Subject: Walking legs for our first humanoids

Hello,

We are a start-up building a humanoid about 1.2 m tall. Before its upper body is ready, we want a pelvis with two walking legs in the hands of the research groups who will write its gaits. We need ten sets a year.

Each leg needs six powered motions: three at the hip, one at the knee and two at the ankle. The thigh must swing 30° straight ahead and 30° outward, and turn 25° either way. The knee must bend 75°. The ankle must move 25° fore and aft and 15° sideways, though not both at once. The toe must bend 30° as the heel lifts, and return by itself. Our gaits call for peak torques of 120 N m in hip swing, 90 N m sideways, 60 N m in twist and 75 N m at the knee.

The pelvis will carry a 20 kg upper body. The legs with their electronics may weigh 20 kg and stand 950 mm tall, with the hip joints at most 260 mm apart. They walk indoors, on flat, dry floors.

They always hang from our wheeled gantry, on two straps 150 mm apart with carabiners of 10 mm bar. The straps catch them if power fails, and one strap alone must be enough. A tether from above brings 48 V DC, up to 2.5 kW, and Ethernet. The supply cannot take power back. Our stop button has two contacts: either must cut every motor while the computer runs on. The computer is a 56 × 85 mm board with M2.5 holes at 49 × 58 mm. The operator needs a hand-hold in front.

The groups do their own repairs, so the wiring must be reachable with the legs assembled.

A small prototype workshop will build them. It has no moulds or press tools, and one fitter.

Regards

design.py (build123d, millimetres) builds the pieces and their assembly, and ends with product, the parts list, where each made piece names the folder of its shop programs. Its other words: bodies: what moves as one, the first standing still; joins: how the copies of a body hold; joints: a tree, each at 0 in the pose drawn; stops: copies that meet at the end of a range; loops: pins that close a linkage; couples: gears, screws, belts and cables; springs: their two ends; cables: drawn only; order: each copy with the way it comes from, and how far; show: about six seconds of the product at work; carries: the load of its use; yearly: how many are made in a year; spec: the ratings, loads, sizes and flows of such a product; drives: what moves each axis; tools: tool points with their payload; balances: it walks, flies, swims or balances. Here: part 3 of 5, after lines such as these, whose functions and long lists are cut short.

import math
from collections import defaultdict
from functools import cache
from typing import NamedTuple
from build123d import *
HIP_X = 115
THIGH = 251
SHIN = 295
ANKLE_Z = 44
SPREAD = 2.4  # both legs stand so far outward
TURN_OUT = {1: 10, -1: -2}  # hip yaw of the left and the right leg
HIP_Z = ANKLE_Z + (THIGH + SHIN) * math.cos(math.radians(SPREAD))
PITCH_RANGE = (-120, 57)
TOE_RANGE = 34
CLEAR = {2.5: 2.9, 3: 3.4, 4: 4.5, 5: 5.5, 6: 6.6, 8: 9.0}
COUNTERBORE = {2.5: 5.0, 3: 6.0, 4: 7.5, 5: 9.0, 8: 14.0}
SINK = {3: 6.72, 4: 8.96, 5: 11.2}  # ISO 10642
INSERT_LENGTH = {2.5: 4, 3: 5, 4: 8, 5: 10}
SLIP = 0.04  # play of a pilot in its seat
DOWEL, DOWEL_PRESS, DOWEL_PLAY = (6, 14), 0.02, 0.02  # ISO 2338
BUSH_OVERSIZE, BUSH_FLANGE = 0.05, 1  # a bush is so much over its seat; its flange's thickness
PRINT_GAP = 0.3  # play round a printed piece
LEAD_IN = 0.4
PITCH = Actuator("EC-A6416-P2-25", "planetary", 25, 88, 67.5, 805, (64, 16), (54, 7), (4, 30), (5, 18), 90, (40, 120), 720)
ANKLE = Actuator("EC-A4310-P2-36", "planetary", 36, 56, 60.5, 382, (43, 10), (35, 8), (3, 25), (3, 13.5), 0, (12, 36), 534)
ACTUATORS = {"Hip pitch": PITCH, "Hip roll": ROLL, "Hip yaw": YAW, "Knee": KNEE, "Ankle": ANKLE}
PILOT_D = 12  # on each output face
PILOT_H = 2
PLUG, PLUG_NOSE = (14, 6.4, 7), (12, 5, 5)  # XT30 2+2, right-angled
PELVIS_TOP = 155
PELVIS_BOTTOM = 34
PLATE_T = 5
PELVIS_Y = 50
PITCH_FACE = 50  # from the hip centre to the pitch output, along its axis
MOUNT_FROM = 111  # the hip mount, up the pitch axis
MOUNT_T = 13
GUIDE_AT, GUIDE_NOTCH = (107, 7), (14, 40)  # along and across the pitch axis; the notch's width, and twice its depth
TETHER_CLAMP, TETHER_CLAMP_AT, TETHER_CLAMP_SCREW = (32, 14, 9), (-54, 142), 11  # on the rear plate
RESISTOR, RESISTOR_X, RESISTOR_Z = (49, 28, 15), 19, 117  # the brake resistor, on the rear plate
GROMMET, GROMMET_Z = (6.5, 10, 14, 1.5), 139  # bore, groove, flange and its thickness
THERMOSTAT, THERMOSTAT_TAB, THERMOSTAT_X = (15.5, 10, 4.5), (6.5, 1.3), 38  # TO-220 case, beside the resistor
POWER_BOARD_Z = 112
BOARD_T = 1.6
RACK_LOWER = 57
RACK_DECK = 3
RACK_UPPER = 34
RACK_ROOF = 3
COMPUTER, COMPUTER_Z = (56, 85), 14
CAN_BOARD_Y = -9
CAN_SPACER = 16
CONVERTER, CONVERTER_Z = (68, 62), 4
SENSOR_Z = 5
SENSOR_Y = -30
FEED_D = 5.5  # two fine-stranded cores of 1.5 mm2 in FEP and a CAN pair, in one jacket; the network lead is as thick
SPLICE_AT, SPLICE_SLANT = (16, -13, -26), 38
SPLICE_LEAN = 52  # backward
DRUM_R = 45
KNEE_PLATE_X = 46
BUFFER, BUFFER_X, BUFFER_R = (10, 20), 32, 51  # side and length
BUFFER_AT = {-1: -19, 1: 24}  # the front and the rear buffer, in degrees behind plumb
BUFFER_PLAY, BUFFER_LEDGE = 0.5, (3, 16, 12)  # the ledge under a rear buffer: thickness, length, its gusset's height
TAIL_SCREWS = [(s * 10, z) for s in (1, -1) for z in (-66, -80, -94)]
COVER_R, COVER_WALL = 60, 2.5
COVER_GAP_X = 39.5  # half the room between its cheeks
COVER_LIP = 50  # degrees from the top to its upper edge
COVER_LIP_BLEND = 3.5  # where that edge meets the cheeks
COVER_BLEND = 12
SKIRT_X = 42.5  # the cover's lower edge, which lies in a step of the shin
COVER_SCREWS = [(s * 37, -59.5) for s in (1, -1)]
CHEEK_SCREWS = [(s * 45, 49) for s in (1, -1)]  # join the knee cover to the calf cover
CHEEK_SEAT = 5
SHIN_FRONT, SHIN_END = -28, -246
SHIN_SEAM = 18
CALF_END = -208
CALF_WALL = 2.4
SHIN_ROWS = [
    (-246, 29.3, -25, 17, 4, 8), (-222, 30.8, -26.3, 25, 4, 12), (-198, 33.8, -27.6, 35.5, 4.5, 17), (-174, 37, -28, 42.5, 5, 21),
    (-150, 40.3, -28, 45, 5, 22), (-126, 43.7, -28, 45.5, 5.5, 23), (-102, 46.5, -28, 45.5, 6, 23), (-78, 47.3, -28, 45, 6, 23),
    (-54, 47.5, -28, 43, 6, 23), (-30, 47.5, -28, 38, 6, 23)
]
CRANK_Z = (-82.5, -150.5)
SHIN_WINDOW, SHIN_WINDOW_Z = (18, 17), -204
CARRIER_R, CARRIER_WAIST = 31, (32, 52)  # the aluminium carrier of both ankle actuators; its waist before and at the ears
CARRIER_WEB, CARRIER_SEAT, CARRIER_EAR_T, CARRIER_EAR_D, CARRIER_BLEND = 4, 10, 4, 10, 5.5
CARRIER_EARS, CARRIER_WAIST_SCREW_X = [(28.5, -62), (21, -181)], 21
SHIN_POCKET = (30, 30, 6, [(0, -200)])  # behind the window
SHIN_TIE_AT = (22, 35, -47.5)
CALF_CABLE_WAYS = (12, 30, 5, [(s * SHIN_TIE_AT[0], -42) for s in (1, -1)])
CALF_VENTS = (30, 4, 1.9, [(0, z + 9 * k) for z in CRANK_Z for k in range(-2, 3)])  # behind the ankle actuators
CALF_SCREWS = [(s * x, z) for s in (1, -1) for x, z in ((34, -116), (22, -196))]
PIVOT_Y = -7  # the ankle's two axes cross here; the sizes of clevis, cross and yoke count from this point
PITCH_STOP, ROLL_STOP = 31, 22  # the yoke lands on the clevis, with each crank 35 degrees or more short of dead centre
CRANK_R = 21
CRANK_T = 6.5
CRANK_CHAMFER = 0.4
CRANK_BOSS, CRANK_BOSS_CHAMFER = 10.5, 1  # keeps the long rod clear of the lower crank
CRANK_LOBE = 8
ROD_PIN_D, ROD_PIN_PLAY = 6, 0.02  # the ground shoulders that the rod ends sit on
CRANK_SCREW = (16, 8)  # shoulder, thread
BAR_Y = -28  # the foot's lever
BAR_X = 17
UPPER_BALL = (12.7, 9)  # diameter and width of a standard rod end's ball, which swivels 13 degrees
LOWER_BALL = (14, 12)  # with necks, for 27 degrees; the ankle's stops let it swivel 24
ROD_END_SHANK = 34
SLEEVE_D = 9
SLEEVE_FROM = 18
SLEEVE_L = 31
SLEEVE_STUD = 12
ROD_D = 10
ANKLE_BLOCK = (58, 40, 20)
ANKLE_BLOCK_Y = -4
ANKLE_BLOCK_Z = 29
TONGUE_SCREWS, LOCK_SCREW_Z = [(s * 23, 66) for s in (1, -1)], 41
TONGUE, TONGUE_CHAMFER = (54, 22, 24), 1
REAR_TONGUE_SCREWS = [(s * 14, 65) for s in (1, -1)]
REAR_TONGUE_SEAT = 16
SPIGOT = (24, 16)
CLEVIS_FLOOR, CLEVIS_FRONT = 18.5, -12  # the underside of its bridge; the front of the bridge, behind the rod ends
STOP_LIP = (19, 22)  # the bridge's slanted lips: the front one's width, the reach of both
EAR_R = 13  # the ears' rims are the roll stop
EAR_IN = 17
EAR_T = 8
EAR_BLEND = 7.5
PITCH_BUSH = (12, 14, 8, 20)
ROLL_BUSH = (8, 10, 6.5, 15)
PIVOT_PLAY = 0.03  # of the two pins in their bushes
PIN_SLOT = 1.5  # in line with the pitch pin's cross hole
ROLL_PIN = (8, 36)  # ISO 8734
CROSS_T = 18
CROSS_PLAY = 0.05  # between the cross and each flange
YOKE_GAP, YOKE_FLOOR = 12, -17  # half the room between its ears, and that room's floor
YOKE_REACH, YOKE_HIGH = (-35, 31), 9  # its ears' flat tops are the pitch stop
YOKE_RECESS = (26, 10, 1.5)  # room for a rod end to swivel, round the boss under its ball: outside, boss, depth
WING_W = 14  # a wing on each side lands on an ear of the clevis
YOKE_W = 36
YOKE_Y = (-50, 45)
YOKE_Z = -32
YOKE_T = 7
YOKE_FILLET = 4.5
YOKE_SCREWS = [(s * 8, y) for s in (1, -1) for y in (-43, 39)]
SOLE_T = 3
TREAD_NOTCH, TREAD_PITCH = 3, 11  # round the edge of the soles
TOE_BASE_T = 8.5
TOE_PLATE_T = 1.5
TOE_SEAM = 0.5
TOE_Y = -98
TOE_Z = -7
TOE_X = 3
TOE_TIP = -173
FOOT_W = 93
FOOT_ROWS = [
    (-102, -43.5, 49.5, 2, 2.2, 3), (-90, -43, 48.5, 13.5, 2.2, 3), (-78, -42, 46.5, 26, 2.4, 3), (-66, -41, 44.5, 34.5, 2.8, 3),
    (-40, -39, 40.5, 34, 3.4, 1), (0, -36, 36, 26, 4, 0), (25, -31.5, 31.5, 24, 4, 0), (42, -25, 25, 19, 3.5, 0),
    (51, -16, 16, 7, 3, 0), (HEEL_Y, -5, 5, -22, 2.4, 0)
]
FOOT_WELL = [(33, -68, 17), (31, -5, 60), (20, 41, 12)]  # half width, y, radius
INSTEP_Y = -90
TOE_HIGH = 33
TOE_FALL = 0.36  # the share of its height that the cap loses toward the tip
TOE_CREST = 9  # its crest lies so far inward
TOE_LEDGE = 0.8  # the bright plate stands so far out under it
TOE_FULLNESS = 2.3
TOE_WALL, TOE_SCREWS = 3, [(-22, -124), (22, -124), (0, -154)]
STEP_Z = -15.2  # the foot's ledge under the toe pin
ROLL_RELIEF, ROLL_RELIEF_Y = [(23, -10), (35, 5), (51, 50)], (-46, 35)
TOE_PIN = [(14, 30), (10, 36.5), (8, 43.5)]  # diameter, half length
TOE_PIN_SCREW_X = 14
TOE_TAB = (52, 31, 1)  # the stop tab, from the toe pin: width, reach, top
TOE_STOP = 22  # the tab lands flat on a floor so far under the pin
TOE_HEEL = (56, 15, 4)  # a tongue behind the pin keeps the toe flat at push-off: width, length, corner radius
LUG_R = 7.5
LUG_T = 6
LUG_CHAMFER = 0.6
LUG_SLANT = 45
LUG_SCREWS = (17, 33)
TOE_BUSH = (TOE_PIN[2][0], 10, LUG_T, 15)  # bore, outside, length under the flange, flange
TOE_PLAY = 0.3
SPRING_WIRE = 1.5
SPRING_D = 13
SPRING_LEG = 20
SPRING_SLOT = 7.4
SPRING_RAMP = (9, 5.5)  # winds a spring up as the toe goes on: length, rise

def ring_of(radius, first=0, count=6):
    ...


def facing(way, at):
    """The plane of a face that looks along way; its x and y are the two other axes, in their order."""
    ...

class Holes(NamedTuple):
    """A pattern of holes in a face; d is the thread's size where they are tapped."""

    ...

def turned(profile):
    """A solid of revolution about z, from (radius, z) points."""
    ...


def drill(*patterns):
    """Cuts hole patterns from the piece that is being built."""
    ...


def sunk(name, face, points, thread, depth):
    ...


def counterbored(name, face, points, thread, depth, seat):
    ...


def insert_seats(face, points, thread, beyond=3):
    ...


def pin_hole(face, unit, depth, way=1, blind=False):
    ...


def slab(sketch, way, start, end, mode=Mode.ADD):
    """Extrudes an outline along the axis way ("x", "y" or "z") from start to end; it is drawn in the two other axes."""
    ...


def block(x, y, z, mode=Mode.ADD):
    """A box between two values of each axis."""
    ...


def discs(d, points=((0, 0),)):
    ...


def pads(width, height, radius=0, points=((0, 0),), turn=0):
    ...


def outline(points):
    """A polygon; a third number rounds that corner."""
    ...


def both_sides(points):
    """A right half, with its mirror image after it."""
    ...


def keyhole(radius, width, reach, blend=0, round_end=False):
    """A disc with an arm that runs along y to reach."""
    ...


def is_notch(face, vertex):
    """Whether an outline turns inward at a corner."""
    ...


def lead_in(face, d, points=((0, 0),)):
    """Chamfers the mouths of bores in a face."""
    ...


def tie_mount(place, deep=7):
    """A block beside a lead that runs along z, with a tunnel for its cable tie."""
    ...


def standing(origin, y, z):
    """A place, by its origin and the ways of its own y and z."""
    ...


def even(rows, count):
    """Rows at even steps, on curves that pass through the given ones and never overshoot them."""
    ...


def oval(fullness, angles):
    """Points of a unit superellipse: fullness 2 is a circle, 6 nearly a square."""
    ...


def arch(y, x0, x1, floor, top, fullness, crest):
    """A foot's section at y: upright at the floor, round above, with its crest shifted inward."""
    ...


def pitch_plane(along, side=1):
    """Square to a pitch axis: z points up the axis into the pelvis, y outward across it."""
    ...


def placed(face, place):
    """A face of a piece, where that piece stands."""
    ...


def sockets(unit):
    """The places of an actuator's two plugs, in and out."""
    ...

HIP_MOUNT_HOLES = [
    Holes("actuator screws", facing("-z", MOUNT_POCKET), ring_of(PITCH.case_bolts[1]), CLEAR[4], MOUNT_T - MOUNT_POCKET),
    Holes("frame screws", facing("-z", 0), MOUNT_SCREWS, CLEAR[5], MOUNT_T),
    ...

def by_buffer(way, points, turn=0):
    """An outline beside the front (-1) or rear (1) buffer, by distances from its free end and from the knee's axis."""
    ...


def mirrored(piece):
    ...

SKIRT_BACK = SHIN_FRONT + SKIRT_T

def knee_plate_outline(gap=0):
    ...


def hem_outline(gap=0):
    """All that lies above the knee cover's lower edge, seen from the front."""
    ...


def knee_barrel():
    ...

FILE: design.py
def make_knee_cover():
    """The front halves of two cheeks round the knee plates, and a barrel that runs out flush with the shin."""
    inner, lip = COVER_R - COVER_WALL, math.radians(COVER_LIP)
    blend_y = SHIN_FRONT - COVER_BLEND
    blend_z = -math.sqrt((COVER_R + COVER_BLEND) ** 2 - blend_y**2)
    reach = (COVER_R - 1) / (COVER_R + COVER_BLEND)
    with BuildPart() as skirt:
        slab(
            outline(
                [
                    (blend_y * reach, blend_z * reach), (SKIRT_BACK, -40), (SKIRT_BACK, -70), (SHIN_FRONT, -70),
                    (SHIN_FRONT, blend_z), (blend_y, blend_z)
                ]
            ) - discs(2 * COVER_BLEND + 0.02, [(blend_y, blend_z)]),
            "x", -SKIRT_X, SKIRT_X
        )
        slab(hem_outline(), "y", -70, 0, Mode.INTERSECT)
    with BuildPart() as cover:
        add(knee_barrel())
        add(skirt.part)
        slab(discs(2 * inner), "x", -COVER_GAP_X, COVER_GAP_X, Mode.SUBTRACT)
        opening = [
            (0, 0), (-70 * math.sin(lip), 70 * math.cos(lip)), (-70 * math.sin(lip), 70), (70, 70), (70, -70), (SKIRT_BACK, -70),
            (SKIRT_BACK, -30)
        ]
        slab(outline(opening), "x", -COVER_GAP_X, COVER_GAP_X, Mode.SUBTRACT)
        fillet(cover.edges().filter_by(Axis.Z.located(Rot(COVER_LIP, 0, 0))), COVER_LIP_BLEND)
        slab(knee_plate_outline(PRINT_GAP), "x", -60, 60, Mode.SUBTRACT)
        block((-60, 60), (0, 70), (-70, 70), Mode.SUBTRACT)
        drill(insert_seats(facing("+y", 0), CHEEK_SCREWS, 3))
        drill(
            sunk("shin screws", facing("-y", SHIN_FRONT - 0.3), COVER_SCREWS, 3, 6),
            Holes("screw heads", facing("-y", -60), COVER_SCREWS, SINK[3], 60 + SHIN_FRONT - 0.3)
        )
    return cover.part


# ================================================================ shin
CRANK_Y = SHIN_FRONT - 1
ANKLE_CASE = CRANK_Y + ANKLE.boss[1]
ANKLE_CENTRES = [(0, z) for z in CRANK_Z]
HIDDEN_CASE_SCREW, *ANKLE_CASE_SCREWS = [(x, z + y) for z in CRANK_Z for x, y in ring_of(ANKLE.case_bolts[1], 90)]
CASE_SEAT, CARRIER_BACK = ANKLE_CASE - CARRIER_WEB, ANKLE_CASE + CARRIER_SEAT
CARRIER_LEDGE = CARRIER_BACK - CARRIER_EAR_T
CARRIER_SCREWS = both_sides([*CARRIER_EARS, (CARRIER_WAIST_SCREW_X, sum(CRANK_Z) / 2)])
CARRIER_HOLES = [
    Holes("actuator screws", facing("-y", CASE_SEAT), ANKLE_CASE_SCREWS, CLEAR[3], CARRIER_WEB),
    sunk("screw under the knee cover", facing("-y", CASE_SEAT), [HIDDEN_CASE_SCREW], 3, CARRIER_WEB),
    Holes("frame screws", facing("+y", CARRIER_BACK), CARRIER_SCREWS, CLEAR[4], CARRIER_EAR_T),
]
TONGUE_SEAT = -20
CALF_SEAT = SHIN_SEAM + 3
TONGUE_Y = ANKLE_BLOCK_Y + 1


@cache
def shin_body(inset):
    sections = []
    for z, half, front, back, front_r, back_r in SHIN_ROWS:
        shape = outline(
            both_sides([(half - inset, front + inset, front_r - inset / 2), (half - inset, back - inset, back_r - inset)])
        )
        sections.append(Pos(0, 0, z + inset / 4) * shape.face().outer_wire())
    return Solid.make_loft(sections)


def carrier_outline(ears, gap=0):
    """Two rings and a waist, with or without the ears for its screws."""
    with BuildSketch() as sketch:
        add(discs(2 * (CARRIER_R + gap), ANKLE_CENTRES))
        add(pads(CARRIER_WAIST[ears] + 2 * gap, CRANK_Z[0] - CRANK_Z[1], points=[(0, sum(CRANK_Z) / 2)]))
        if ears:
            for (x, z), middle in zip(both_sides(CARRIER_EARS), (*CRANK_Z, *CRANK_Z[::-1])):
                SlotCenterPoint((x / 2, (z + middle) / 2), (x, z), CARRIER_EAR_D + 2 * gap)
        fillet([v for v in sketch.vertices() if is_notch(sketch.face(), v)], CARRIER_BLEND - gap)
    return sketch.sketch


def make_motor_carrier():
    """Seats both ankle actuators in metal, sets their torques against each other, and spreads their heat."""
    with BuildPart() as carrier:
        slab(carrier_outline(False), "y", CASE_SEAT, CARRIER_LEDGE)
        slab(carrier_outline(True), "y", CARRIER_LEDGE, CARRIER_BACK)
        slab(discs(ANKLE.d + SLIP, ANKLE_CENTRES), "y", ANKLE_CASE, CARRIER_BACK, Mode.SUBTRACT)
        lead_in(facing("+y", CARRIER_BACK), ANKLE.d + SLIP, ANKLE_CENTRES)
        slab(discs(ANKLE.boss[0] + 1.5, ANKLE_CENTRES), "y", CASE_SEAT, ANKLE_CASE, Mode.SUBTRACT)
        drill(*CARRIER_HOLES)
    return carrier.part


def make_shin_frame():
    """Holds the ankle actuators' carrier, between the knee plates and the ankle block."""
    root, floor, wall = -BUFFER[1], BUFFER_R + BUFFER[0] / 2, BUFFER_X - BUFFER[0] / 2 - BUFFER_PLAY
    thick, length, high = BUFFER_LEDGE
    ledge = [(root, floor), (root + length, floor), (root + length, floor + thick), (root, floor + high)]
    with BuildPart() as frame:
        add(shin_body(0))
        block((-60, 60), (SHIN_SEAM, 60), (CALF_END, 0), Mode.SUBTRACT)
        # Room for the knee's drum, its cover and its plates; on each side a tooth stays between the two buffers
        slab(discs(2 * DRUM_R + 4), "x", -60, 60, Mode.SUBTRACT)
        for side in (1, -1):
            slab(by_buffer(1, ledge), "x", side * wall, side * (COVER_GAP_X - PRINT_GAP))
            for way in BUFFER_AT:
                seat = by_buffer(way, [(root, 0), (-root, 0), (-root, floor), (root, floor)])
                slab(seat, "x", side * wall, side * 60, Mode.SUBTRACT)
            slab(discs(2 * (COVER_R + PRINT_GAP)), "x", side * (COVER_GAP_X - PRINT_GAP), side * 60, Mode.SUBTRACT)
            slab(knee_plate_outline(0.15), "x", side * KNEE_PLATE_X, side * 60, Mode.SUBTRACT)
        slab(hem_outline(PRINT_GAP), "y", -40, SKIRT_BACK, Mode.SUBTRACT)
        block((-60, 60), (-40, SKIRT_BACK + PRINT_GAP), (-53, 0), Mode.SUBTRACT)
        # The carrier's seat, pockets, and the socket of the ankle block's tongue
        slab(carrier_outline(False, PRINT_GAP), "y", CASE_SEAT, CARRIER_LEDGE, Mode.SUBTRACT)
        slab(carrier_outline(True, PRINT_GAP), "y", CARRIER_LEDGE, 60, Mode.SUBTRACT)
        slab(carrier_outline(False, PRINT_GAP) & hem_outline(PRINT_GAP), "y", SKIRT_BACK, CASE_SEAT, Mode.SUBTRACT)
        drill(insert_seats(facing("+y", CARRIER_LEDGE), CARRIER_SCREWS, 4, 1))
        slab(discs(ANKLE.boss[0] + 1.5, ANKLE_CENTRES), "y", -40, 0, Mode.SUBTRACT)
        slab(pads(*SHIN_WINDOW, 1.5, [(0, SHIN_WINDOW_Z)]), "y", -40, 0, Mode.SUBTRACT)
        slab(pads(*SHIN_POCKET), "y", ANKLE_CASE, SHIN_SEAM, Mode.SUBTRACT)
        slab(
            pads(TONGUE[0] + 0.4, TONGUE[1] + 0.4, 5.2, [(0, TONGUE_Y)]), "z", SHIN_END, SHIN_END + TONGUE[2] + 0.5, Mode.SUBTRACT
        )
        slab(discs(COUNTERBORE[3], ANKLE_CASE_SCREWS), "y", -40, CASE_SEAT, Mode.SUBTRACT)
        drill(
            counterbored(
                "ankle block screws", facing("-y", -30), [(x, z - SHIN) for x, z in TONGUE_SCREWS], 4, 20, 30 + TONGUE_SEAT
            )
        )
        drill(
            counterbored(
                "rear ankle block screws", facing("+y", 30), [(x, z - SHIN) for x, z in REAR_TONGUE_SCREWS], 5, 30 - TONGUE_Y,
                30 - REAR_TONGUE_SEAT
            )
        )
        add([tie_mount(Pos(s * SHIN_TIE_AT[0], *SHIN_TIE_AT[1:]), SHIN_TIE_AT[1] - SHIN_SEAM - FEED_D / 2) for s in (1, -1)])
        drill(insert_seats(facing("-y", SKIRT_BACK), COVER_SCREWS, 3), insert_seats(facing("+y", SHIN_SEAM), CALF_SCREWS, 3))
        drill(*[insert_seats(facing(way, s * KNEE_PLATE_X), TAIL_SCREWS, 5, 2) for way, s in (("+x", 1), ("-x", -1))])
    return frame.part

def make_calf_cover():
    """Closes the back of the shin, and carries the rear halves of the knee's cheeks."""
    with BuildPart() as cheeks:
        add(knee_barrel())
        block((-60, 60), (-70, 0), (-70, 70), Mode.SUBTRACT)
        block((-COVER_GAP_X, COVER_GAP_X), (-70, 70), (-70, 70), Mode.SUBTRACT)
    with BuildPart() as room:
        add(shin_body(CALF_WALL))
        slab(discs(10, CALF_SCREWS), "y", 0, 60, Mode.SUBTRACT)
        block((-60, 60), (-60, 60), (-SHIN, CALF_END + PRINT_GAP + CALF_WALL), Mode.SUBTRACT)
    with BuildPart() as cover:
        add(shin_body(0))
        block((-60, 60), (SHIN_SEAM, 60), (CALF_END + PRINT_GAP, 0), Mode.INTERSECT)
        add(room.part, mode=Mode.SUBTRACT)
        slab(discs(2 * (COVER_R + PRINT_GAP)), "x", -COVER_GAP_X, COVER_GAP_X, Mode.SUBTRACT)
        add(cheeks.part)
        slab(knee_plate_outline(PRINT_GAP), "x", -60, 60, Mode.SUBTRACT)
        drill(counterbored("knee cover screws", facing("+y", 60), CHEEK_SCREWS, 3, 60, 60 - CHEEK_SEAT))
        slab(pads(*CALF_CABLE_WAYS) + pads(*CALF_VENTS), "y", 0, 60, Mode.SUBTRACT)
        drill(counterbored("frame screws", facing("+y", 60), CALF_SCREWS, 3, 60 - SHIN_SEAM, 60 - CALF_SEAT))
    return cover.part


# ================================================================ ankle
CRANK_TOP = CRANK_T + CRANK_BOSS
CRANK_HOLES = [
    counterbored("output screws", facing("+z", CRANK_T), ring_of(ANKLE.output_bolts[1]), 3, CRANK_T, 3),
    Holes("rod end screw", facing("+z", CRANK_TOP), [(0, -CRANK_R)], 6, CRANK_TOP, tapped=True),
    pin_hole(facing("-z", 0), ANKLE, 3.2, blind=True),
    Holes("shoulder seat", facing("+z", CRANK_TOP), [(0, -CRANK_R)], ROD_PIN_D, CRANK_SCREW[0] - UPPER_BALL[1], reamed=True),
]


def crank_arm_outline():
    r = ANKLE.boss[0] / 2
    a = math.acos((r - CRANK_LOBE) / CRANK_R)
    flank = [(r * math.sin(a), -r * math.cos(a)), (CRANK_LOBE * math.sin(a), -CRANK_R - CRANK_LOBE * math.cos(a))]
    return outline(both_sides(flank))


def crank_boss_outline():
    return discs(2 * CRANK_LOBE, [(0, -CRANK_R)])


def make_crank():
    with BuildPart() as crank:
        slab(discs(ANKLE.boss[0]), "z", 0, CRANK_T)
        chamfer(crank.faces().sort_by(Axis.Z)[-1].edges(), CRANK_CHAMFER)
        slab(crank_arm_outline(), "z", 0, CRANK_T)
        slab(crank_boss_outline(), "z", 0, CRANK_TOP)
        chamfer(crank.faces().sort_by(Axis.Z)[-1].edges(), CRANK_BOSS_CHAMFER)
        slab(discs(PILOT_D + SLIP), "z", 0, PILOT_H + 0.3, Mode.SUBTRACT)
        lead_in(facing("-z", 0), PILOT_D + SLIP)
        drill(*CRANK_HOLES)
    return crank.part


def crank_pin(k, angle):
    """The ball on the upper (0, inboard) or lower (1, outboard) crank, in the shin."""
    a = math.radians(angle)
    return Vector((2 * k - 1) * CRANK_R * math.cos(a), CRANK_Y - CRANK_TOP - UPPER_BALL[1] / 2, CRANK_Z[k] + CRANK_R * math.sin(a))


def bar_ball(k):
    return Vector((2 * k - 1) * BAR_X, BAR_Y, 0)


PIVOT = Vector(0, PIVOT_Y, -SHIN)
# With the foot square both cranks lie level
ROD_CENTRES = [round((crank_pin(k, 0) - PIVOT - bar_ball(k)).length, 1) for k in (0, 1)]
ROD_LENGTHS = [c - 2 * (SLEEVE_FROM + SLEEVE_L) for c in ROD_CENTRES]
SLEEVE_HOLES = [
    Holes("rod end thread", facing("+z", SLEEVE_L), [(0, 0)], 6, ROD_END_SHANK - SLEEVE_FROM + 2, blind=True, tapped=True)
]


def sleeve_profile():
    """A stud that goes into the rod, its relief, and the bright sleeve."""
    r = SLEEVE_D / 2
    return [
        (0, -SLEEVE_STUD), (2.3, -SLEEVE_STUD), (3, 0.7 - SLEEVE_STUD), (3, -2), (2.3, -2), (2.3, 0), (r, 0),
        (r, SLEEVE_L - LEAD_IN), (r - LEAD_IN, SLEEVE_L), (0, SLEEVE_L)
    ]


def make_rod_sleeve():
    with BuildPart() as sleeve:
        add(turned(sleeve_profile()))
        drill(*SLEEVE_HOLES)
    return sleeve.part


def rod_holes(k):
    return [
        Holes("sleeve threads", facing(way, z), [(0, 0)], 6, SLEEVE_STUD + 2, blind=True, tapped=True)
        for way, z in (("+z", ROD_LENGTHS[k]), ("-z", 0))
    ]


def rod_profile(k):
    r, length = ROD_D / 2, ROD_LENGTHS[k]
    return [(0, 0), (r - LEAD_IN, 0), (r, LEAD_IN), (r, length - LEAD_IN), (r - LEAD_IN, length), (0, length)]


def make_rod(k):
    with BuildPart() as rod:
        add(turned(rod_profile(k)))
        drill(*rod_holes(k))
    return rod.part


def make_long_rod():
    return make_rod(0)


def make_short_rod():
    return make_rod(1)


ANKLE_BLOCK_TOP = ANKLE_BLOCK_Z + ANKLE_BLOCK[2]
ANKLE_BLOCK_FRONT = ANKLE_BLOCK_Y - ANKLE_BLOCK[1] / 2
TONGUE_TOP = ANKLE_BLOCK_TOP + TONGUE[2]
SPIGOT_TOP = ANKLE_BLOCK_Z + SPIGOT[1]
DRAW_SEAT = SPIGOT_TOP + 8
ANKLE_BLOCK_HOLES = [
    counterbored(
        "clevis screw", facing("+z", TONGUE_TOP), [(0, ANKLE_BLOCK_Y)], 8, TONGUE_TOP - SPIGOT_TOP, TONGUE_TOP - DRAW_SEAT
    ),
    Holes("shin screws", facing("-y", TONGUE_Y - TONGUE[1] / 2), TONGUE_SCREWS, 4, 12, blind=True, tapped=True),
    Holes(
        "lock screw", facing("-y", ANKLE_BLOCK_FRONT), [(0, LOCK_SCREW_Z)], 4, (ANKLE_BLOCK[1] - SPIGOT[0]) / 2 + 0.5,
        tapped=True
    ),
    Holes("rear shin screws", facing("+y", TONGUE_Y + TONGUE[1] / 2), REAR_TONGUE_SCREWS, 5, 10, blind=True, tapped=True),
]


def ankle_block_outlines():
    return pads(*ANKLE_BLOCK[:2], 3, [(0, ANKLE_BLOCK_Y)]), pads(*TONGUE[:2], 5, [(0, TONGUE_Y)])


def make_ankle_block():
    """Its tongue goes into the shin, and the clevis's spigot into it."""
    body, tongue = ankle_block_outlines()
    with BuildPart() as end:
        slab(body, "z", ANKLE_BLOCK_Z, ANKLE_BLOCK_TOP)
        slab(tongue, "z", ANKLE_BLOCK_TOP, TONGUE_TOP)
        chamfer(end.faces().sort_by(Axis.Z)[-1].edges(), TONGUE_CHAMFER)
        slab(discs(SPIGOT[0], [(0, ANKLE_BLOCK_Y)]), "z", ANKLE_BLOCK_Z, SPIGOT_TOP + 0.5, Mode.SUBTRACT)
        lead_in(facing("-z", ANKLE_BLOCK_Z), SPIGOT[0], [(0, ANKLE_BLOCK_Y)])
        drill(*ANKLE_BLOCK_HOLES)
    return end.part


EAR_OUT = EAR_IN + EAR_T
SPIGOT_Y = ANKLE_BLOCK_Y - PIVOT_Y
CLEVIS_HOLES = [
    Holes("draw screw", facing("+z", SPIGOT_TOP), [(0, SPIGOT_Y)], 8, SPIGOT_TOP - CLEVIS_FLOOR - 7, blind=True, tapped=True),
    Holes("lock screw", facing("-y", SPIGOT_Y - SPIGOT[0] / 2), [(0, LOCK_SCREW_Z)], 4.2, 5, blind=True),
    Holes("bush seats", facing("+x", EAR_OUT), [(0, 0)], PITCH_BUSH[1], 2 * EAR_OUT, reamed=True),
]


def landing(distance, degrees, along):
    """The height, so far along, of a stop face that passes the pivot at a distance and rises by some degrees."""
    return (distance + along * math.sin(math.radians(degrees))) / math.cos(math.radians(degrees))


def clevis_outline(top):
    lips = [(y, landing(YOKE_HIGH, PITCH_STOP, y)) for y in (0, STOP_LIP[1])]
    with BuildSketch() as sketch:
        Circle(EAR_R)
        add(outline([lips[0], *both_sides([lips[1], (STOP_LIP[1], top)])]))
        fillet([v for v in sketch.vertices() if is_notch(sketch.face(), v)], EAR_BLEND)
    return sketch.sketch


def clevis_plan():
    half, reach = STOP_LIP[0] / 2, STOP_LIP[1]
    return outline(both_sides([(half, -reach), (half, CLEVIS_FRONT, YOKE_FILLET), (EAR_OUT, CLEVIS_FRONT), (EAR_OUT, reach)]))


def spigot_outline():
    return discs(SPIGOT[0] - SLIP, [(0, SPIGOT_Y)])


def make_ankle_clevis():
    """Carries the two pitch bushes. The yoke lands flat on the lips of its bridge in pitch, and on an ear's rim in roll."""
    with BuildPart() as clevis:
        slab(clevis_outline(ANKLE_BLOCK_Z), "x", -EAR_OUT, EAR_OUT)
        slab(pads(2 * EAR_OUT, 2 * STOP_LIP[1]) - clevis_plan(), "z", EAR_R / 2, ANKLE_BLOCK_Z, Mode.SUBTRACT)
        block((-EAR_IN, EAR_IN), (-STOP_LIP[1], STOP_LIP[1]), (-EAR_R, CLEVIS_FLOOR), Mode.SUBTRACT)
        slab(spigot_outline(), "z", ANKLE_BLOCK_Z, SPIGOT_TOP)
        chamfer(clevis.faces().sort_by(Axis.Z)[-1].edges(), LEAD_IN)
        lead_in(facing("-x", EAR_IN), PITCH_BUSH[1])
        lead_in(facing("+x", -EAR_IN), PITCH_BUSH[1])
        drill(*CLEVIS_HOLES)
    return clevis.part


CROSS_X, CROSS_Y = (ear - BUSH_FLANGE - CROSS_PLAY for ear in (EAR_IN, YOKE_GAP))
CROSS_HOLES = [
    Holes(name, facing(way, half), [(0, 0)], d, 2 * half, reamed=True, sink=round(d + 2 * LEAD_IN, 1))
    for name, way, half, d in (("pitch pin", "+x", CROSS_X, PITCH_BUSH[0]), ("roll pin", "+y", CROSS_Y, ROLL_PIN[0] - DOWEL_PRESS))
]
PITCH_PIN_D = PITCH_BUSH[0] - PIVOT_PLAY
PITCH_PIN_HOLES = [Holes("roll pin", facing("+y", PITCH_BUSH[0] / 2), [(0, 0)], ROLL_PIN[0] + 0.2, PITCH_BUSH[0])]


def cross_outline():
    return pads(2 * CROSS_X, 2 * CROSS_Y, 1)


def make_ankle_cross():
    """The block of a pin-and-block joint: the roll pin is pressed through it, and locks the pitch pin."""
    with BuildPart() as cross:
        slab(cross_outline(), "z", -CROSS_T / 2, CROSS_T / 2)
        chamfer(cross.faces().filter_by(Axis.Z).edges(), LEAD_IN)
        drill(*CROSS_HOLES)
    return cross.part


def pitch_pin_profile(stock=0):
    r = PITCH_PIN_D / 2
    half = [(r + stock, EAR_OUT - 1 - stock), (r - 1, EAR_OUT), (0, EAR_OUT)]
    return [(u, -z) for u, z in reversed(half)] + half


def make_pitch_pin():
    with BuildPart() as pin:
        add(turned(pitch_pin_profile()))
        drill(*PITCH_PIN_HOLES)
        slab(pads(PIN_SLOT, 2 * PITCH_PIN_D), "z", EAR_OUT - PIN_SLOT, EAR_OUT, Mode.SUBTRACT)
    return pin.part


YOKE_TOP, BAR_HALF = YOKE_Z + YOKE_T, BAR_X - LOWER_BALL[1] / 2
YOKE_HOLES = [
    Holes("foot screws", facing("-z", YOKE_Z), YOKE_SCREWS, 5, YOKE_T, tapped=True),
    Holes("bar screw", facing("+x", BAR_HALF), [(BAR_Y, 0)], ROD_PIN_D, 2 * BAR_HALF, reamed=True),
    Holes("bush seats", facing("+y", YOKE_REACH[1]), [(0, 0)], ROLL_BUSH[1], YOKE_REACH[1] - YOKE_REACH[0], reamed=True),
]


def on_yoke_base(points):
    """A side view of the yoke's base, with what stands on it from the rear to the front."""
    return outline([(YOKE_Y[1], YOKE_Z), (YOKE_Y[1], YOKE_TOP), *points, (YOKE_Y[0], YOKE_TOP), (YOKE_Y[0], YOKE_Z)])


def yoke_side():
    (front, rear), gap = YOKE_REACH, both_sides([(YOKE_GAP, YOKE_HIGH), (YOKE_GAP, YOKE_FLOOR, YOKE_FILLET)])
    return on_yoke_base(
        [(rear, YOKE_TOP, YOKE_FILLET), (rear, YOKE_HIGH), *gap, (front, YOKE_HIGH, 3), (front, YOKE_TOP, YOKE_FILLET)]
    )


def wing_side():
    return on_yoke_base(both_sides([(WING_W / 2, YOKE_TOP, YOKE_FILLET), (WING_W / 2, YOKE_FLOOR)]))


def make_foot_yoke():
    """One piece from the rods to the shoe: two ears with the roll bushes, the front one with the screw of both rod ends."""
    half, (outside, boss, depth) = YOKE_W / 2, YOKE_RECESS
    seat = [(x, -landing(EAR_R, ROLL_STOP, x)) for x in (0, YOKE_W)]
    with BuildPart() as yoke:
        slab(yoke_side(), "x", -BAR_HALF, BAR_HALF)
        slab(wing_side(), "x", -half, half)
        over_wings = outline([seat[0], *both_sides([seat[1], (YOKE_W, 0)])])
        slab(over_wings, "y", YOKE_FILLET - YOKE_GAP, YOKE_GAP - YOKE_FILLET, Mode.SUBTRACT)
        for s in (1, -1):
            slab(Pos(BAR_Y, 0) * (discs(outside) - discs(boss)), "x", s * (BAR_HALF - depth), s * BAR_HALF, Mode.SUBTRACT)
        lead_in(facing("-y", YOKE_GAP), ROLL_BUSH[1])
        lead_in(facing("+y", -YOKE_GAP), ROLL_BUSH[1])
        drill(*YOKE_HOLES)
    return yoke.part


# ================================================================ foot and toe
FOOT_FLOOR = SOLE_T - ANKLE_Z
TOE_RIM = FOOT_FLOOR + TOE_BASE_T + TOE_PLATE_T
LUG_X = TOE_PIN[1][1] + TOE_PLAY + BUSH_FLANGE
SPRING_X = (TOE_PIN[0][1] + TOE_PIN[1][1]) / 2
LUG_SPOTS = [(TOE_Y + r * math.cos(math.radians(LUG_SLANT)), TOE_Z - r * math.sin(math.radians(LUG_SLANT))) for r in LUG_SCREWS]
SPRING_FLOOR = TOE_Z - (SPRING_D + SPRING_WIRE) / 2
TOE_PIN_AT = standing((TOE_X, TOE_Y, TOE_Z), (0, math.cos(math.radians(TOE_RANGE)), math.sin(math.radians(TOE_RANGE))), (1, 0, 0))
PIN_SCREWS = [(0, s * TOE_PIN_SCREW_X) for s in (1, -1)]
PIN_SEAT = 3.5
SHOE_SCREWS = [(x, PIVOT_Y + y) for x, y in YOKE_SCREWS]


def lug_outline(gap=0):
    """The eye lies at the origin, the arm along y."""
    return keyhole(LUG_R + gap, 11 + 2 * gap, LUG_SCREWS[1] + 5.5 + gap, 6, round_end=True)


LUG_HOLES = [
    Holes("bush seat", facing("+z", LUG_T), [(0, 0)], TOE_BUSH[1], LUG_T, reamed=True),
    sunk("foot screws", facing("+z", LUG_T), [(0, r) for r in LUG_SCREWS], 4, LUG_T),
]


def make_toe_lug():
    with BuildPart() as lug:
        slab(lug_outline(), "z", 0, LUG_T)
        chamfer(lug.faces().sort_by(Axis.Z)[-1].edges(), LUG_CHAMFER)
        lead_in(facing("-z", 0), TOE_BUSH[1])
        drill(*LUG_HOLES)
    return lug.part


TOE_PIN_HOLES = [
    counterbored("toe screws", facing("+y", TOE_PIN[0][0] / 2), PIN_SCREWS, 3, TOE_PIN[0][0], PIN_SEAT)
]


def toe_pin_profile():
    (barrel, a), (arbor, b), (journal, c) = [(d / 2, z) for d, z in TOE_PIN]
    journal -= 0.025
    half = [
        (barrel, a - LEAD_IN), (barrel - LEAD_IN, a), (arbor, a), (arbor, b), (journal, b), (journal, c - LEAD_IN),
        (journal - LEAD_IN, c), (0, c)
    ]
    return [(r, -z) for r, z in reversed(half)] + half


def make_toe_pin():
    """The bright barrel, a spring arbor and a journal at each end."""
    with BuildPart() as pin:
        add(turned(toe_pin_profile()))
        drill(*TOE_PIN_HOLES)
    return pin.part


def toe_heel_outline(middle, gap=0):
    width, length, radius = TOE_HEEL
    return pads(width + 2 * gap, 2 * (length + gap), radius + gap, [(middle, TOE_Y)])


def foot_plan():
    rows = even(FOOT_ROWS, 22)
    with BuildSketch() as sketch:
        with BuildLine():
            edge = Spline(*[(r[2], r[0]) for r in rows], *[(r[1], r[0]) for r in reversed(rows)])
            Line(edge @ 1, edge @ 0)
        make_face()
        with Locations((0, TOE_Y + TOE_SEAM - 10)):
            Rectangle(2 * FOOT_W, 20, mode=Mode.SUBTRACT)
        add(toe_heel_outline(TOE_X, TOE_SEAM), mode=Mode.SUBTRACT)
    return sketch.sketch


def toe_plan(behind=0):
    """The toe's outline about its own middle line."""
    with BuildSketch() as sketch:
        with BuildLine():
            edge = Spline(
                *[(FOOT_W / 2 * u, TOE_Y - (TOE_Y - TOE_TIP) * v) for u, v in oval(TOE_FULLNESS, range(0, 181, 15))],
                tangents=[(0, -1), (0, 1)]
            )
            Line(edge @ 1, edge @ 0)
        make_face()
        if behind:
            with Locations((0, TOE_Y)):
                Rectangle(2 * FOOT_W, 2 * behind, mode=Mode.SUBTRACT)
    return sketch.sketch


def spring_slot(side):
    return [TOE_X + side * SPRING_X + s * SPRING_SLOT / 2 for s in (-1, 1)]


@cache
def make_left_foot():
    """A shoe with a well for the ankle; its front face stops the toe at rest, and a pocket's floor stops the toe's tab."""
    (tab_w, _, top), (ramp, rise), tunnel = TOE_TAB, SPRING_RAMP, TOE_Y + SPRING_LEG + 2
    spring_way = [
        (TOE_Y, SPRING_FLOOR - rise), (TOE_Y + ramp, SPRING_FLOOR), (tunnel, SPRING_FLOOR), (tunnel, SPRING_FLOOR + 2.4),
        (TOE_Y, SPRING_FLOOR + 2.4)
    ]
    with BuildPart() as foot:
        add(Solid.make_loft([arch(y, x0, x1, FOOT_FLOOR, *rest) for y, x0, x1, *rest in even(FOOT_ROWS, 22)]))
        block((-60, 60), (-120, TOE_Y), (-50, 50), Mode.SUBTRACT)
        slab(outline([(-120, STEP_Z), (INSTEP_Y, STEP_Z, 6), (INSTEP_Y, 50), (-120, 50)]), "x", -60, 60, Mode.SUBTRACT)
        # The well, flared for the ankle's roll, and the yoke's seat in its floor
        slab(outline(both_sides(FOOT_WELL)), "z", YOKE_Z + 2, 50, Mode.SUBTRACT)
        slab(outline(both_sides(ROLL_RELIEF)), "y", *ROLL_RELIEF_Y, Mode.SUBTRACT)
        slab(pads(YOKE_W + 0.4, YOKE_Y[1] - YOKE_Y[0] + 0.4, points=[(0, PIVOT_Y + sum(YOKE_Y) / 2)]), "z", YOKE_Z, 50, Mode.SUBTRACT)
        # Room for the toe's tab and tongue, and seats for its lugs and springs
        tab_room = pads(tab_w + 1, TOE_STOP + top + 0.5, 0.5, [(TOE_X, TOE_Z + (top + 0.5 - TOE_STOP) / 2)])
        slab(tab_room, "y", TOE_Y, PIVOT_Y + BAR_Y, Mode.SUBTRACT)
        slab(toe_heel_outline(TOE_X, TOE_SEAM), "z", FOOT_FLOOR, FOOT_FLOOR + TOE_BASE_T + PRINT_GAP, Mode.SUBTRACT)
        slab(pads(tab_w + 1, TOE_HEEL[1], points=[(TOE_X, TOE_Y)]), "z", FOOT_FLOOR, STEP_Z, Mode.SUBTRACT)
        for s, way in ((1, "+x"), (-1, "-x")):
            slab(
                Pos(TOE_Y, TOE_Z) * Rot(0, 0, -90 - LUG_SLANT) * lug_outline(0.15), "x", TOE_X + s * LUG_X, s * 60, Mode.SUBTRACT
            )
            drill(insert_seats(facing(way, TOE_X + s * LUG_X), LUG_SPOTS, 4, 1.5))
            slab(outline(spring_way), "x", *spring_slot(s), Mode.SUBTRACT)
        drill(sunk("yoke screws", facing("-z", FOOT_FLOOR), SHOE_SCREWS, 5, YOKE_Z - FOOT_FLOOR))
    return foot.part


def make_right_foot():
    return mirrored(make_left_foot())


def toe_body(inset):
    """A dome on the toe's outline, or a surface so far inside it."""
    sections, width, length = [], FOOT_W / 2 - TOE_LEDGE - inset, TOE_Y - TOE_TIP - TOE_LEDGE - inset
    for u, v in oval(TOE_FULLNESS, range(-5, 85, 5)):
        high = (TOE_HIGH - inset) * (1 - TOE_FALL * abs(v) ** 1.5) * (1 - abs(v) ** 4.5) ** (1 / TOE_FULLNESS)
        sections.append(
            arch(
                TOE_Y - length * v, TOE_X - width * u, TOE_X + width * u, TOE_RIM - inset / 3, TOE_RIM + high, TOE_FULLNESS,
                TOE_CREST * (1 - v * v)
            )
        )
    return Solid.make_loft(sections)


@cache
def make_left_toe_cap():
    """A hollow dome, screwed to the toe pin, with the tab that ends the toe's travel."""
    spots, (tab_w, reach, top), r = [(TOE_X + x, y) for x, y in TOE_SCREWS], TOE_TAB, TOE_PIN[0][0] / 2
    cos, sin = math.cos(math.radians(TOE_RANGE)), math.sin(math.radians(TOE_RANGE))
    root = TOE_RIM - TOE_Z
    tab = [((TOE_STOP + root * cos) / sin, root), (reach, (reach * sin - TOE_STOP) / cos, 1), (reach, top, 1), (-r, top), (-r, root)]
    with BuildPart() as room:
        add(toe_body(TOE_WALL))
        block((-60, 60), (TOE_Y - 21, 0), (-50, 50), Mode.SUBTRACT)
        slab(discs(9, spots), "z", -50, 10, Mode.SUBTRACT)
    with BuildPart() as cap:
        add(toe_body(0))
        block((-60, 60), (TOE_Y, 0), (-50, 50), Mode.SUBTRACT)
        add(room.part, mode=Mode.SUBTRACT)
        slab(Pos(TOE_Y, TOE_Z) * outline(tab), "x", TOE_X - tab_w / 2, TOE_X + tab_w / 2)
        # The pin's cradle opens along the tab
        slab(Pos(TOE_Y, TOE_Z) * Rot(0, 0, TOE_RANGE - 90) * keyhole(r, 2 * r, reach), "x", -60, 60, Mode.SUBTRACT)
        block((-60, 60), (TOE_Y - 4, TOE_Y + 1), (TOE_Z, 50), Mode.SUBTRACT)
        for s in (1, -1):
            slab(discs(2 * LUG_R + 1.5, [(TOE_Y, TOE_Z)]), "x", TOE_X + s * TOE_PIN[0][1], s * 60, Mode.SUBTRACT)
            block(spring_slot(s), (TOE_Y - SPRING_LEG - 2, TOE_Y), (SPRING_FLOOR, 10), Mode.SUBTRACT)
        drill(insert_seats(facing("-z", TOE_RIM), spots, 3))
        drill(insert_seats(placed(facing("+y", 0.5 - r), TOE_PIN_AT), PIN_SCREWS, 3))
    return cap.part


def make_right_toe_cap():
    return mirrored(make_left_toe_cap())


def make_toe_base():
    with BuildPart() as base:
        slab(toe_plan() + toe_heel_outline(0), "z", 0, TOE_BASE_T)
        drill(sunk("cap screws", facing("-z", 0), TOE_SCREWS, 3, TOE_BASE_T))
    return base.part


def toe_plate_outline():
    return toe_plan(TOE_SEAM) - discs(CLEAR[3], TOE_SCREWS)


def make_toe_plate():
    with BuildPart() as plate:
        slab(toe_plate_outline(), "z", 0, TOE_PLATE_T)
    return plate.part


def notched(plan):
    edge = max(plan.edges(), key=lambda e: e.length)
    count = round(edge.length / TREAD_PITCH)
    return plan - discs(TREAD_NOTCH, [tuple(edge @ ((k + 0.5) / count))[:2] for k in range(count)])


def toe_sole_outline():
    """Both soles have holes under the screws, which come out without peeling them off."""
    return notched(toe_plan(TOE_SEAM)) + toe_heel_outline(0) - discs(SINK[3] + 1, TOE_SCREWS)


def foot_sole_outline():
    return notched(foot_plan()) - discs(SINK[5] + 1, SHOE_SCREWS)


def make_toe_sole():
    with BuildPart() as sole:
        slab(toe_sole_outline(), "z", 0, SOLE_T)
    return sole.part


def make_foot_sole():
    """Turned over, it fits the other foot."""
    with BuildPart() as sole:
        slab(foot_sole_outline(), "z", -SOLE_T / 2, SOLE_T / 2)
    return sole.part


# ================================================================ where each copy goes, in the order of assembly
PLACES = defaultdict(list)
BODIES = defaultdict(list)
JOINS = []
STANDARD = {}
JOINTS = []
LOOPS = []
COUPLES = []
DRIVES = []
STOPS = []
SPRINGS = []
CABLES = []
X = Vector(1, 0, 0)
Y = Vector(0, 1, 0)
Z = Vector(0, 0, 1)
CHAIN = [
    "hip pitch", "hip roll", "hip yaw", "knee", "ankle pitch", "ankle roll", "toe", "upper crank", "lower crank", "long rod",
    "short rod"
]
SCREW_NAMES = {"ISO4762": "Cap screw", "ISO10642": "Countersunk screw", "ISO7380": "Button screw"}


def numbers(vector):
    return [round(v, 4) for v in vector]


class Link:
    """A body and its place. On the right leg (side -1) all that is given for the left is mirrored."""

    def __init__(self, name, place, side=1):
        self.name, self.place, self.side = name, place, side

    def flip(self, v):
        v = Vector(v)
        return Vector(self.side * v.X, v.Y, v.Z)

    def spot(self, local):
        plane = Plane(local)
        return self.place * standing(self.flip(plane.origin), self.flip(plane.y_dir), self.flip(plane.z_dir))

    def point(self, p):
        return (self.place * Pos(self.flip(p))).position

    def way(self, v):
        return self.point(v) - self.place.position

    def copy(self, piece, local=Location()):
        PLACES[piece].append(self.spot(local))
        name = f"{piece}-{len(PLACES[piece])}"
        BODIES[self.name].append(name)
        return name

    def step(self, names, way, travel):
        return {"put": names, "from": numbers(self.way(way)), "travel": travel}

    def fit(self, steps, piece, local=Location(), way=None, travel=60):
        """Adds one copy to the order; it comes along its own z unless a way is given."""
        name = self.copy(piece, local)
        steps.append(self.step([name], Plane(local).z_dir if way is None else way, travel) if steps else {"put": [name]})
        return name

    def several(self, steps, piece, spots, travel):
        names = [self.copy(piece, spot) for spot in spots]
        steps.append(self.step(names, Plane(spots[0]).z_dir, travel))
        return names

    def screws(self, steps, standard, d, length, spots, sunk_by=0, black=False):
        piece = f"{'Black cap screw' if black else SCREW_NAMES[standard]} M{d}x{length}"
        STANDARD[piece] = {"bought": f"{standard} M{d}x{length}", "finish": "blackened steel" if black else "zinc steel"}
        return self.several(steps, piece, spots, length + 2 + sunk_by)

    def inserts(self, steps, host, d, spots):
        STANDARD[f"Insert M{d}"] = {"bought": f"INSERT M{d}x{INSERT_LENGTH[d]}"}
        JOINS.extend([name, host, "press"] for name in self.several(steps, f"Insert M{d}", spots, INSERT_LENGTH[d] + 2))

    def dowels(self, steps, host, spots):
        """Pressed in flush."""
        spots = [spot * Pos(0, 0, -DOWEL[1]) for spot in spots]
        names = self.several(steps, "Dowel 6x14", spots, DOWEL[1] + 2)
        JOINS.extend([name, host, "press"] for name in names)
        return names

    def tie(self, steps, host, local, piece="Cable tie"):
        name = self.copy(piece, local)
        steps.append({"put": [name], "in_place": "tied"})
        JOINS.append([name, host, "tie"])

    def group(self, steps, name, inner, way, travel):
        steps += [{"group": name, "steps": inner}, self.step(["@" + name], way, travel)]


def heads(holes, piece=Location()):
    """Where the screws of a hole pattern bear."""
    return [piece * spot for spot in holes.face.spots(holes.points, holes.counter[1] if holes.counter else 0)]


def two_faces(axis, at):
    return [facing("+" + axis, at), facing("-" + axis, -at)]


def hinge(name, on, moves, at, axis, span=None, **more):
    joint = {
        "name": name, "type": "hinge", "on": on.name, "moves": moves.name, "at": numbers(on.point(at)),
        "axis": numbers(on.way(axis).normalized() * on.side)
    }
    JOINTS.append(joint | ({"range": [round(v, 2) for v in span]} if span else {}) | more)


def drive(joint, unit, parts, gain=1, motors=1, **more):
    """gain: how far the motor's output turns for one degree of the joint."""
    rated, peak = (round(torque * gain * motors) for torque in unit.torque)
    DRIVES.append(
        {
            "joint": joint, "by": [parts["case"], parts["output"]], "rated": rated, "peak": peak,
            "speed": round(unit.speed / gain), "brake": False
        } | more
    )


def fit_actuator(steps, kind, joint, holder, case_at, carried, output_at, way=None, travel=90):
    """One bought actuator: case, stator, bearing and driver on one link, gear and output on the next, the rotor between."""
    unit, rotor = ACTUATORS[kind], Link(f"{joint} rotor", holder.place, holder.side)
    parts = {
        part: link.copy(f"{kind} {part}", at)
        for link, at, names in (
            (holder, case_at, ("case", "stator", "bearing", "driver")), (carried, output_at, ("gear", "output")),
            (rotor, case_at, ("rotor",))
        ) for part in names
    }
    steps.append(holder.step(list(parts.values()), way, travel) if steps else {"put": list(parts.values())})
    hinge(rotor.name, holder, rotor, case_at.position, Plane(case_at).z_dir)
    COUPLES.append(
        {
            "follows": rotor.name, "drive": joint, "ratio": unit.ratio * (1 if unit.gearing == "planetary" else -1),
            "between": [parts["rotor"], parts["gear"]], "unit": True
        }
    )
    if unit is not ANKLE:
        drive(joint, unit, parts)
    return parts


def fit_plugs(steps, link, unit, case_at, case, pieces=("Plug", "Plug"), aside=None):
    spots = [case_at * spot for spot in sockets(unit)[-len(pieces):]]
    for spot, piece in zip(spots, pieces):
        JOINS.append([link.fit(steps, piece, spot, travel=PLUG_NOSE[2] + 1), case, "press"])
        if aside:
            steps[-1] = {"put": steps[-1]["put"], "path": [numbers(link.way(Plane(spot).z_dir * 21)), numbers(link.way(aside))]}
    return spots


class Leg:
    def __init__(self, side):
        self.side, self.name = side, "left" if side > 0 else "right"
        self.hand = self.name.capitalize()
        roll, yaw = math.radians(SPREAD), math.radians(TURN_OUT[side])
        self.ankle_pitch = math.degrees(math.atan2(math.sin(roll) * math.sin(yaw), math.cos(roll)))  # both keep the sole level
        self.ankle_roll = math.degrees(math.asin(math.sin(roll) * math.cos(yaw)))
        link = self.link
        self.pelvis = Link("pelvis", Pos(0, 0, HIP_Z), side)
        self.hip = link("hip", Pos(side * HIP_X, 0, HIP_Z))
        self.arm = link("hip arm", self.hip.place * Rot(0, -side * SPREAD, 0))
        self.thigh = link("thigh", self.arm.place * Rot(0, 0, side * TURN_OUT[side]))
        self.shin = link("shin", self.thigh.place * Pos(0, 0, -THIGH))
        self.cross = link("ankle cross", self.shin.place * Pos(PIVOT) * Rot(self.ankle_pitch, 0, 0))
        self.yoke = link("foot", self.cross.place * Rot(0, side * self.ankle_roll, 0))
        self.foot = link("foot", self.yoke.place * Pos(0, -PIVOT_Y, 0))
        self.toe = link("toe cap", self.foot.place)
        self.cranks = [link(f"{level} crank", self.shin.place) for level in ("upper", "lower")]
        self.rods = [link(f"{length} rod", self.shin.place) for length in ("long", "short")]
        self.plugs = {}

    def link(self, name, place):
        return Link(self.joint(name), place, self.side)

    def joint(self, name):
        return f"{self.name} {name}"

    def bar_ball(self, k):
        """A ball on the yoke's bar screw, seen from the shin."""
        return (Pos(PIVOT) * Rot(self.ankle_pitch, 0, 0) * Rot(0, self.ankle_roll, 0) * Pos(bar_ball(k))).position

    def crank_angle(self, k):
        """Where a crank stands, for its rod's length and the pose of the foot."""
        low, high = -30, 30
        for _ in range(40):
            middle = (low + high) / 2
            low, high = (middle, high) if (crank_pin(k, middle) - self.bar_ball(k)).length < ROD_CENTRES[k] else (low, middle)
        return low


PELVIS, LEGS = Link("pelvis", Pos(0, 0, HIP_Z)), [Leg(1), Leg(-1)]
BODIES["pelvis"] = []
UP_THE_PITCH_AXIS = pitch_plane(0).z_dir
POWER_BOARD_AT = Pos(0, 0, POWER_BOARD_Z)
COMPUTER_AT = Pos(0, 0, PELVIS_TOP + COMPUTER_Z)
CAN_BOARD_AT = COMPUTER_AT * Pos(0, CAN_BOARD_Y, BOARD_T + CAN_SPACER)
DECK_AT = Pos(0, 0, PELVIS_TOP + RACK_LOWER)
CONVERTER_AT = DECK_AT * Pos(0, 0, RACK_DECK + CONVERTER_Z)
ROOF_AT = DECK_AT * Pos(0, 0, RACK_DECK + RACK_UPPER)
SENSOR_AT = ROOF_AT * Pos(0, SENSOR_Y, RACK_ROOF + SENSOR_Z)
XT60_AT = [Pos(-13, -35, PELVIS_BOTTOM - 2) * Rot(0, -24, 0), Pos(10, -23, PELVIS_BOTTOM - 1.5) * Rot(0, -4, 0)]
SPLICE_PLACE = Pos(SPLICE_AT) * Rot(0, -SPLICE_SLANT, 0) * Rot(SPLICE_LEAN, 0, 0)
FRONT_PLATE_AT, REAR_PLATE_AT = standing(-Y * PELVIS_Y, Z, -Y), standing(Y * PELVIS_Y, Z, Y)
RESISTOR_AT = REAR_PLATE_AT * Pos(-RESISTOR_X, RESISTOR_Z, PLATE_T)
THERMOSTAT_AT = REAR_PLATE_AT * Pos(-THERMOSTAT_X, GROMMET_Z, PLATE_T)
CLAMP_AT = REAR_PLATE_AT * Pos(-TETHER_CLAMP_AT[0], TETHER_CLAMP_AT[1], PLATE_T)

BRACKET_AT = standing((0, 0, 0), Y, UP_THE_PITCH_AXIS)
GUIDE_PLACE = Pos(HIP_X, 0, 0) * BRACKET_AT * standing((GUIDE_AT[1], PELVIS_Y + PLATE_T, GUIDE_AT[0]), Z, Y)


def fit_pitch_drive(steps, leg):
    inner, pelvis = [], leg.pelvis
    case_at, mount_at = pitch_plane(PITCH_FACE).location * Rot(0, 180, 0), pitch_plane(MOUNT_FROM).location
    output_at = standing(UP_THE_PITCH_AXIS * PITCH_FACE, Y, -UP_THE_PITCH_AXIS)
    parts = fit_actuator(inner, "Hip pitch", leg.joint("hip pitch"), pelvis, case_at, leg.hip, output_at)
    pelvis.fit(inner, "Hip mount", mount_at, travel=20)
    pelvis.screws(inner, "ISO4762", 4, 14, [mount_at * spot for spot in facing("+z", MOUNT_T).spots(HIP_MOUNT_HOLES[0].points)])
    leg.plugs["pitch"] = fit_plugs(inner, pelvis, PITCH, case_at, parts["case"])
    pelvis.group(steps, leg.joint("pitch drive"), inner, -UP_THE_PITCH_AXIS, 60)
    pelvis.screws(steps, "ISO4762", 5, 20, heads(HIP_MOUNT_HOLES[1], mount_at))
    hinge(leg.joint("hip pitch"), pelvis, leg.hip, pitch_plane(PITCH_FACE).origin, -UP_THE_PITCH_AXIS, PITCH_RANGE)
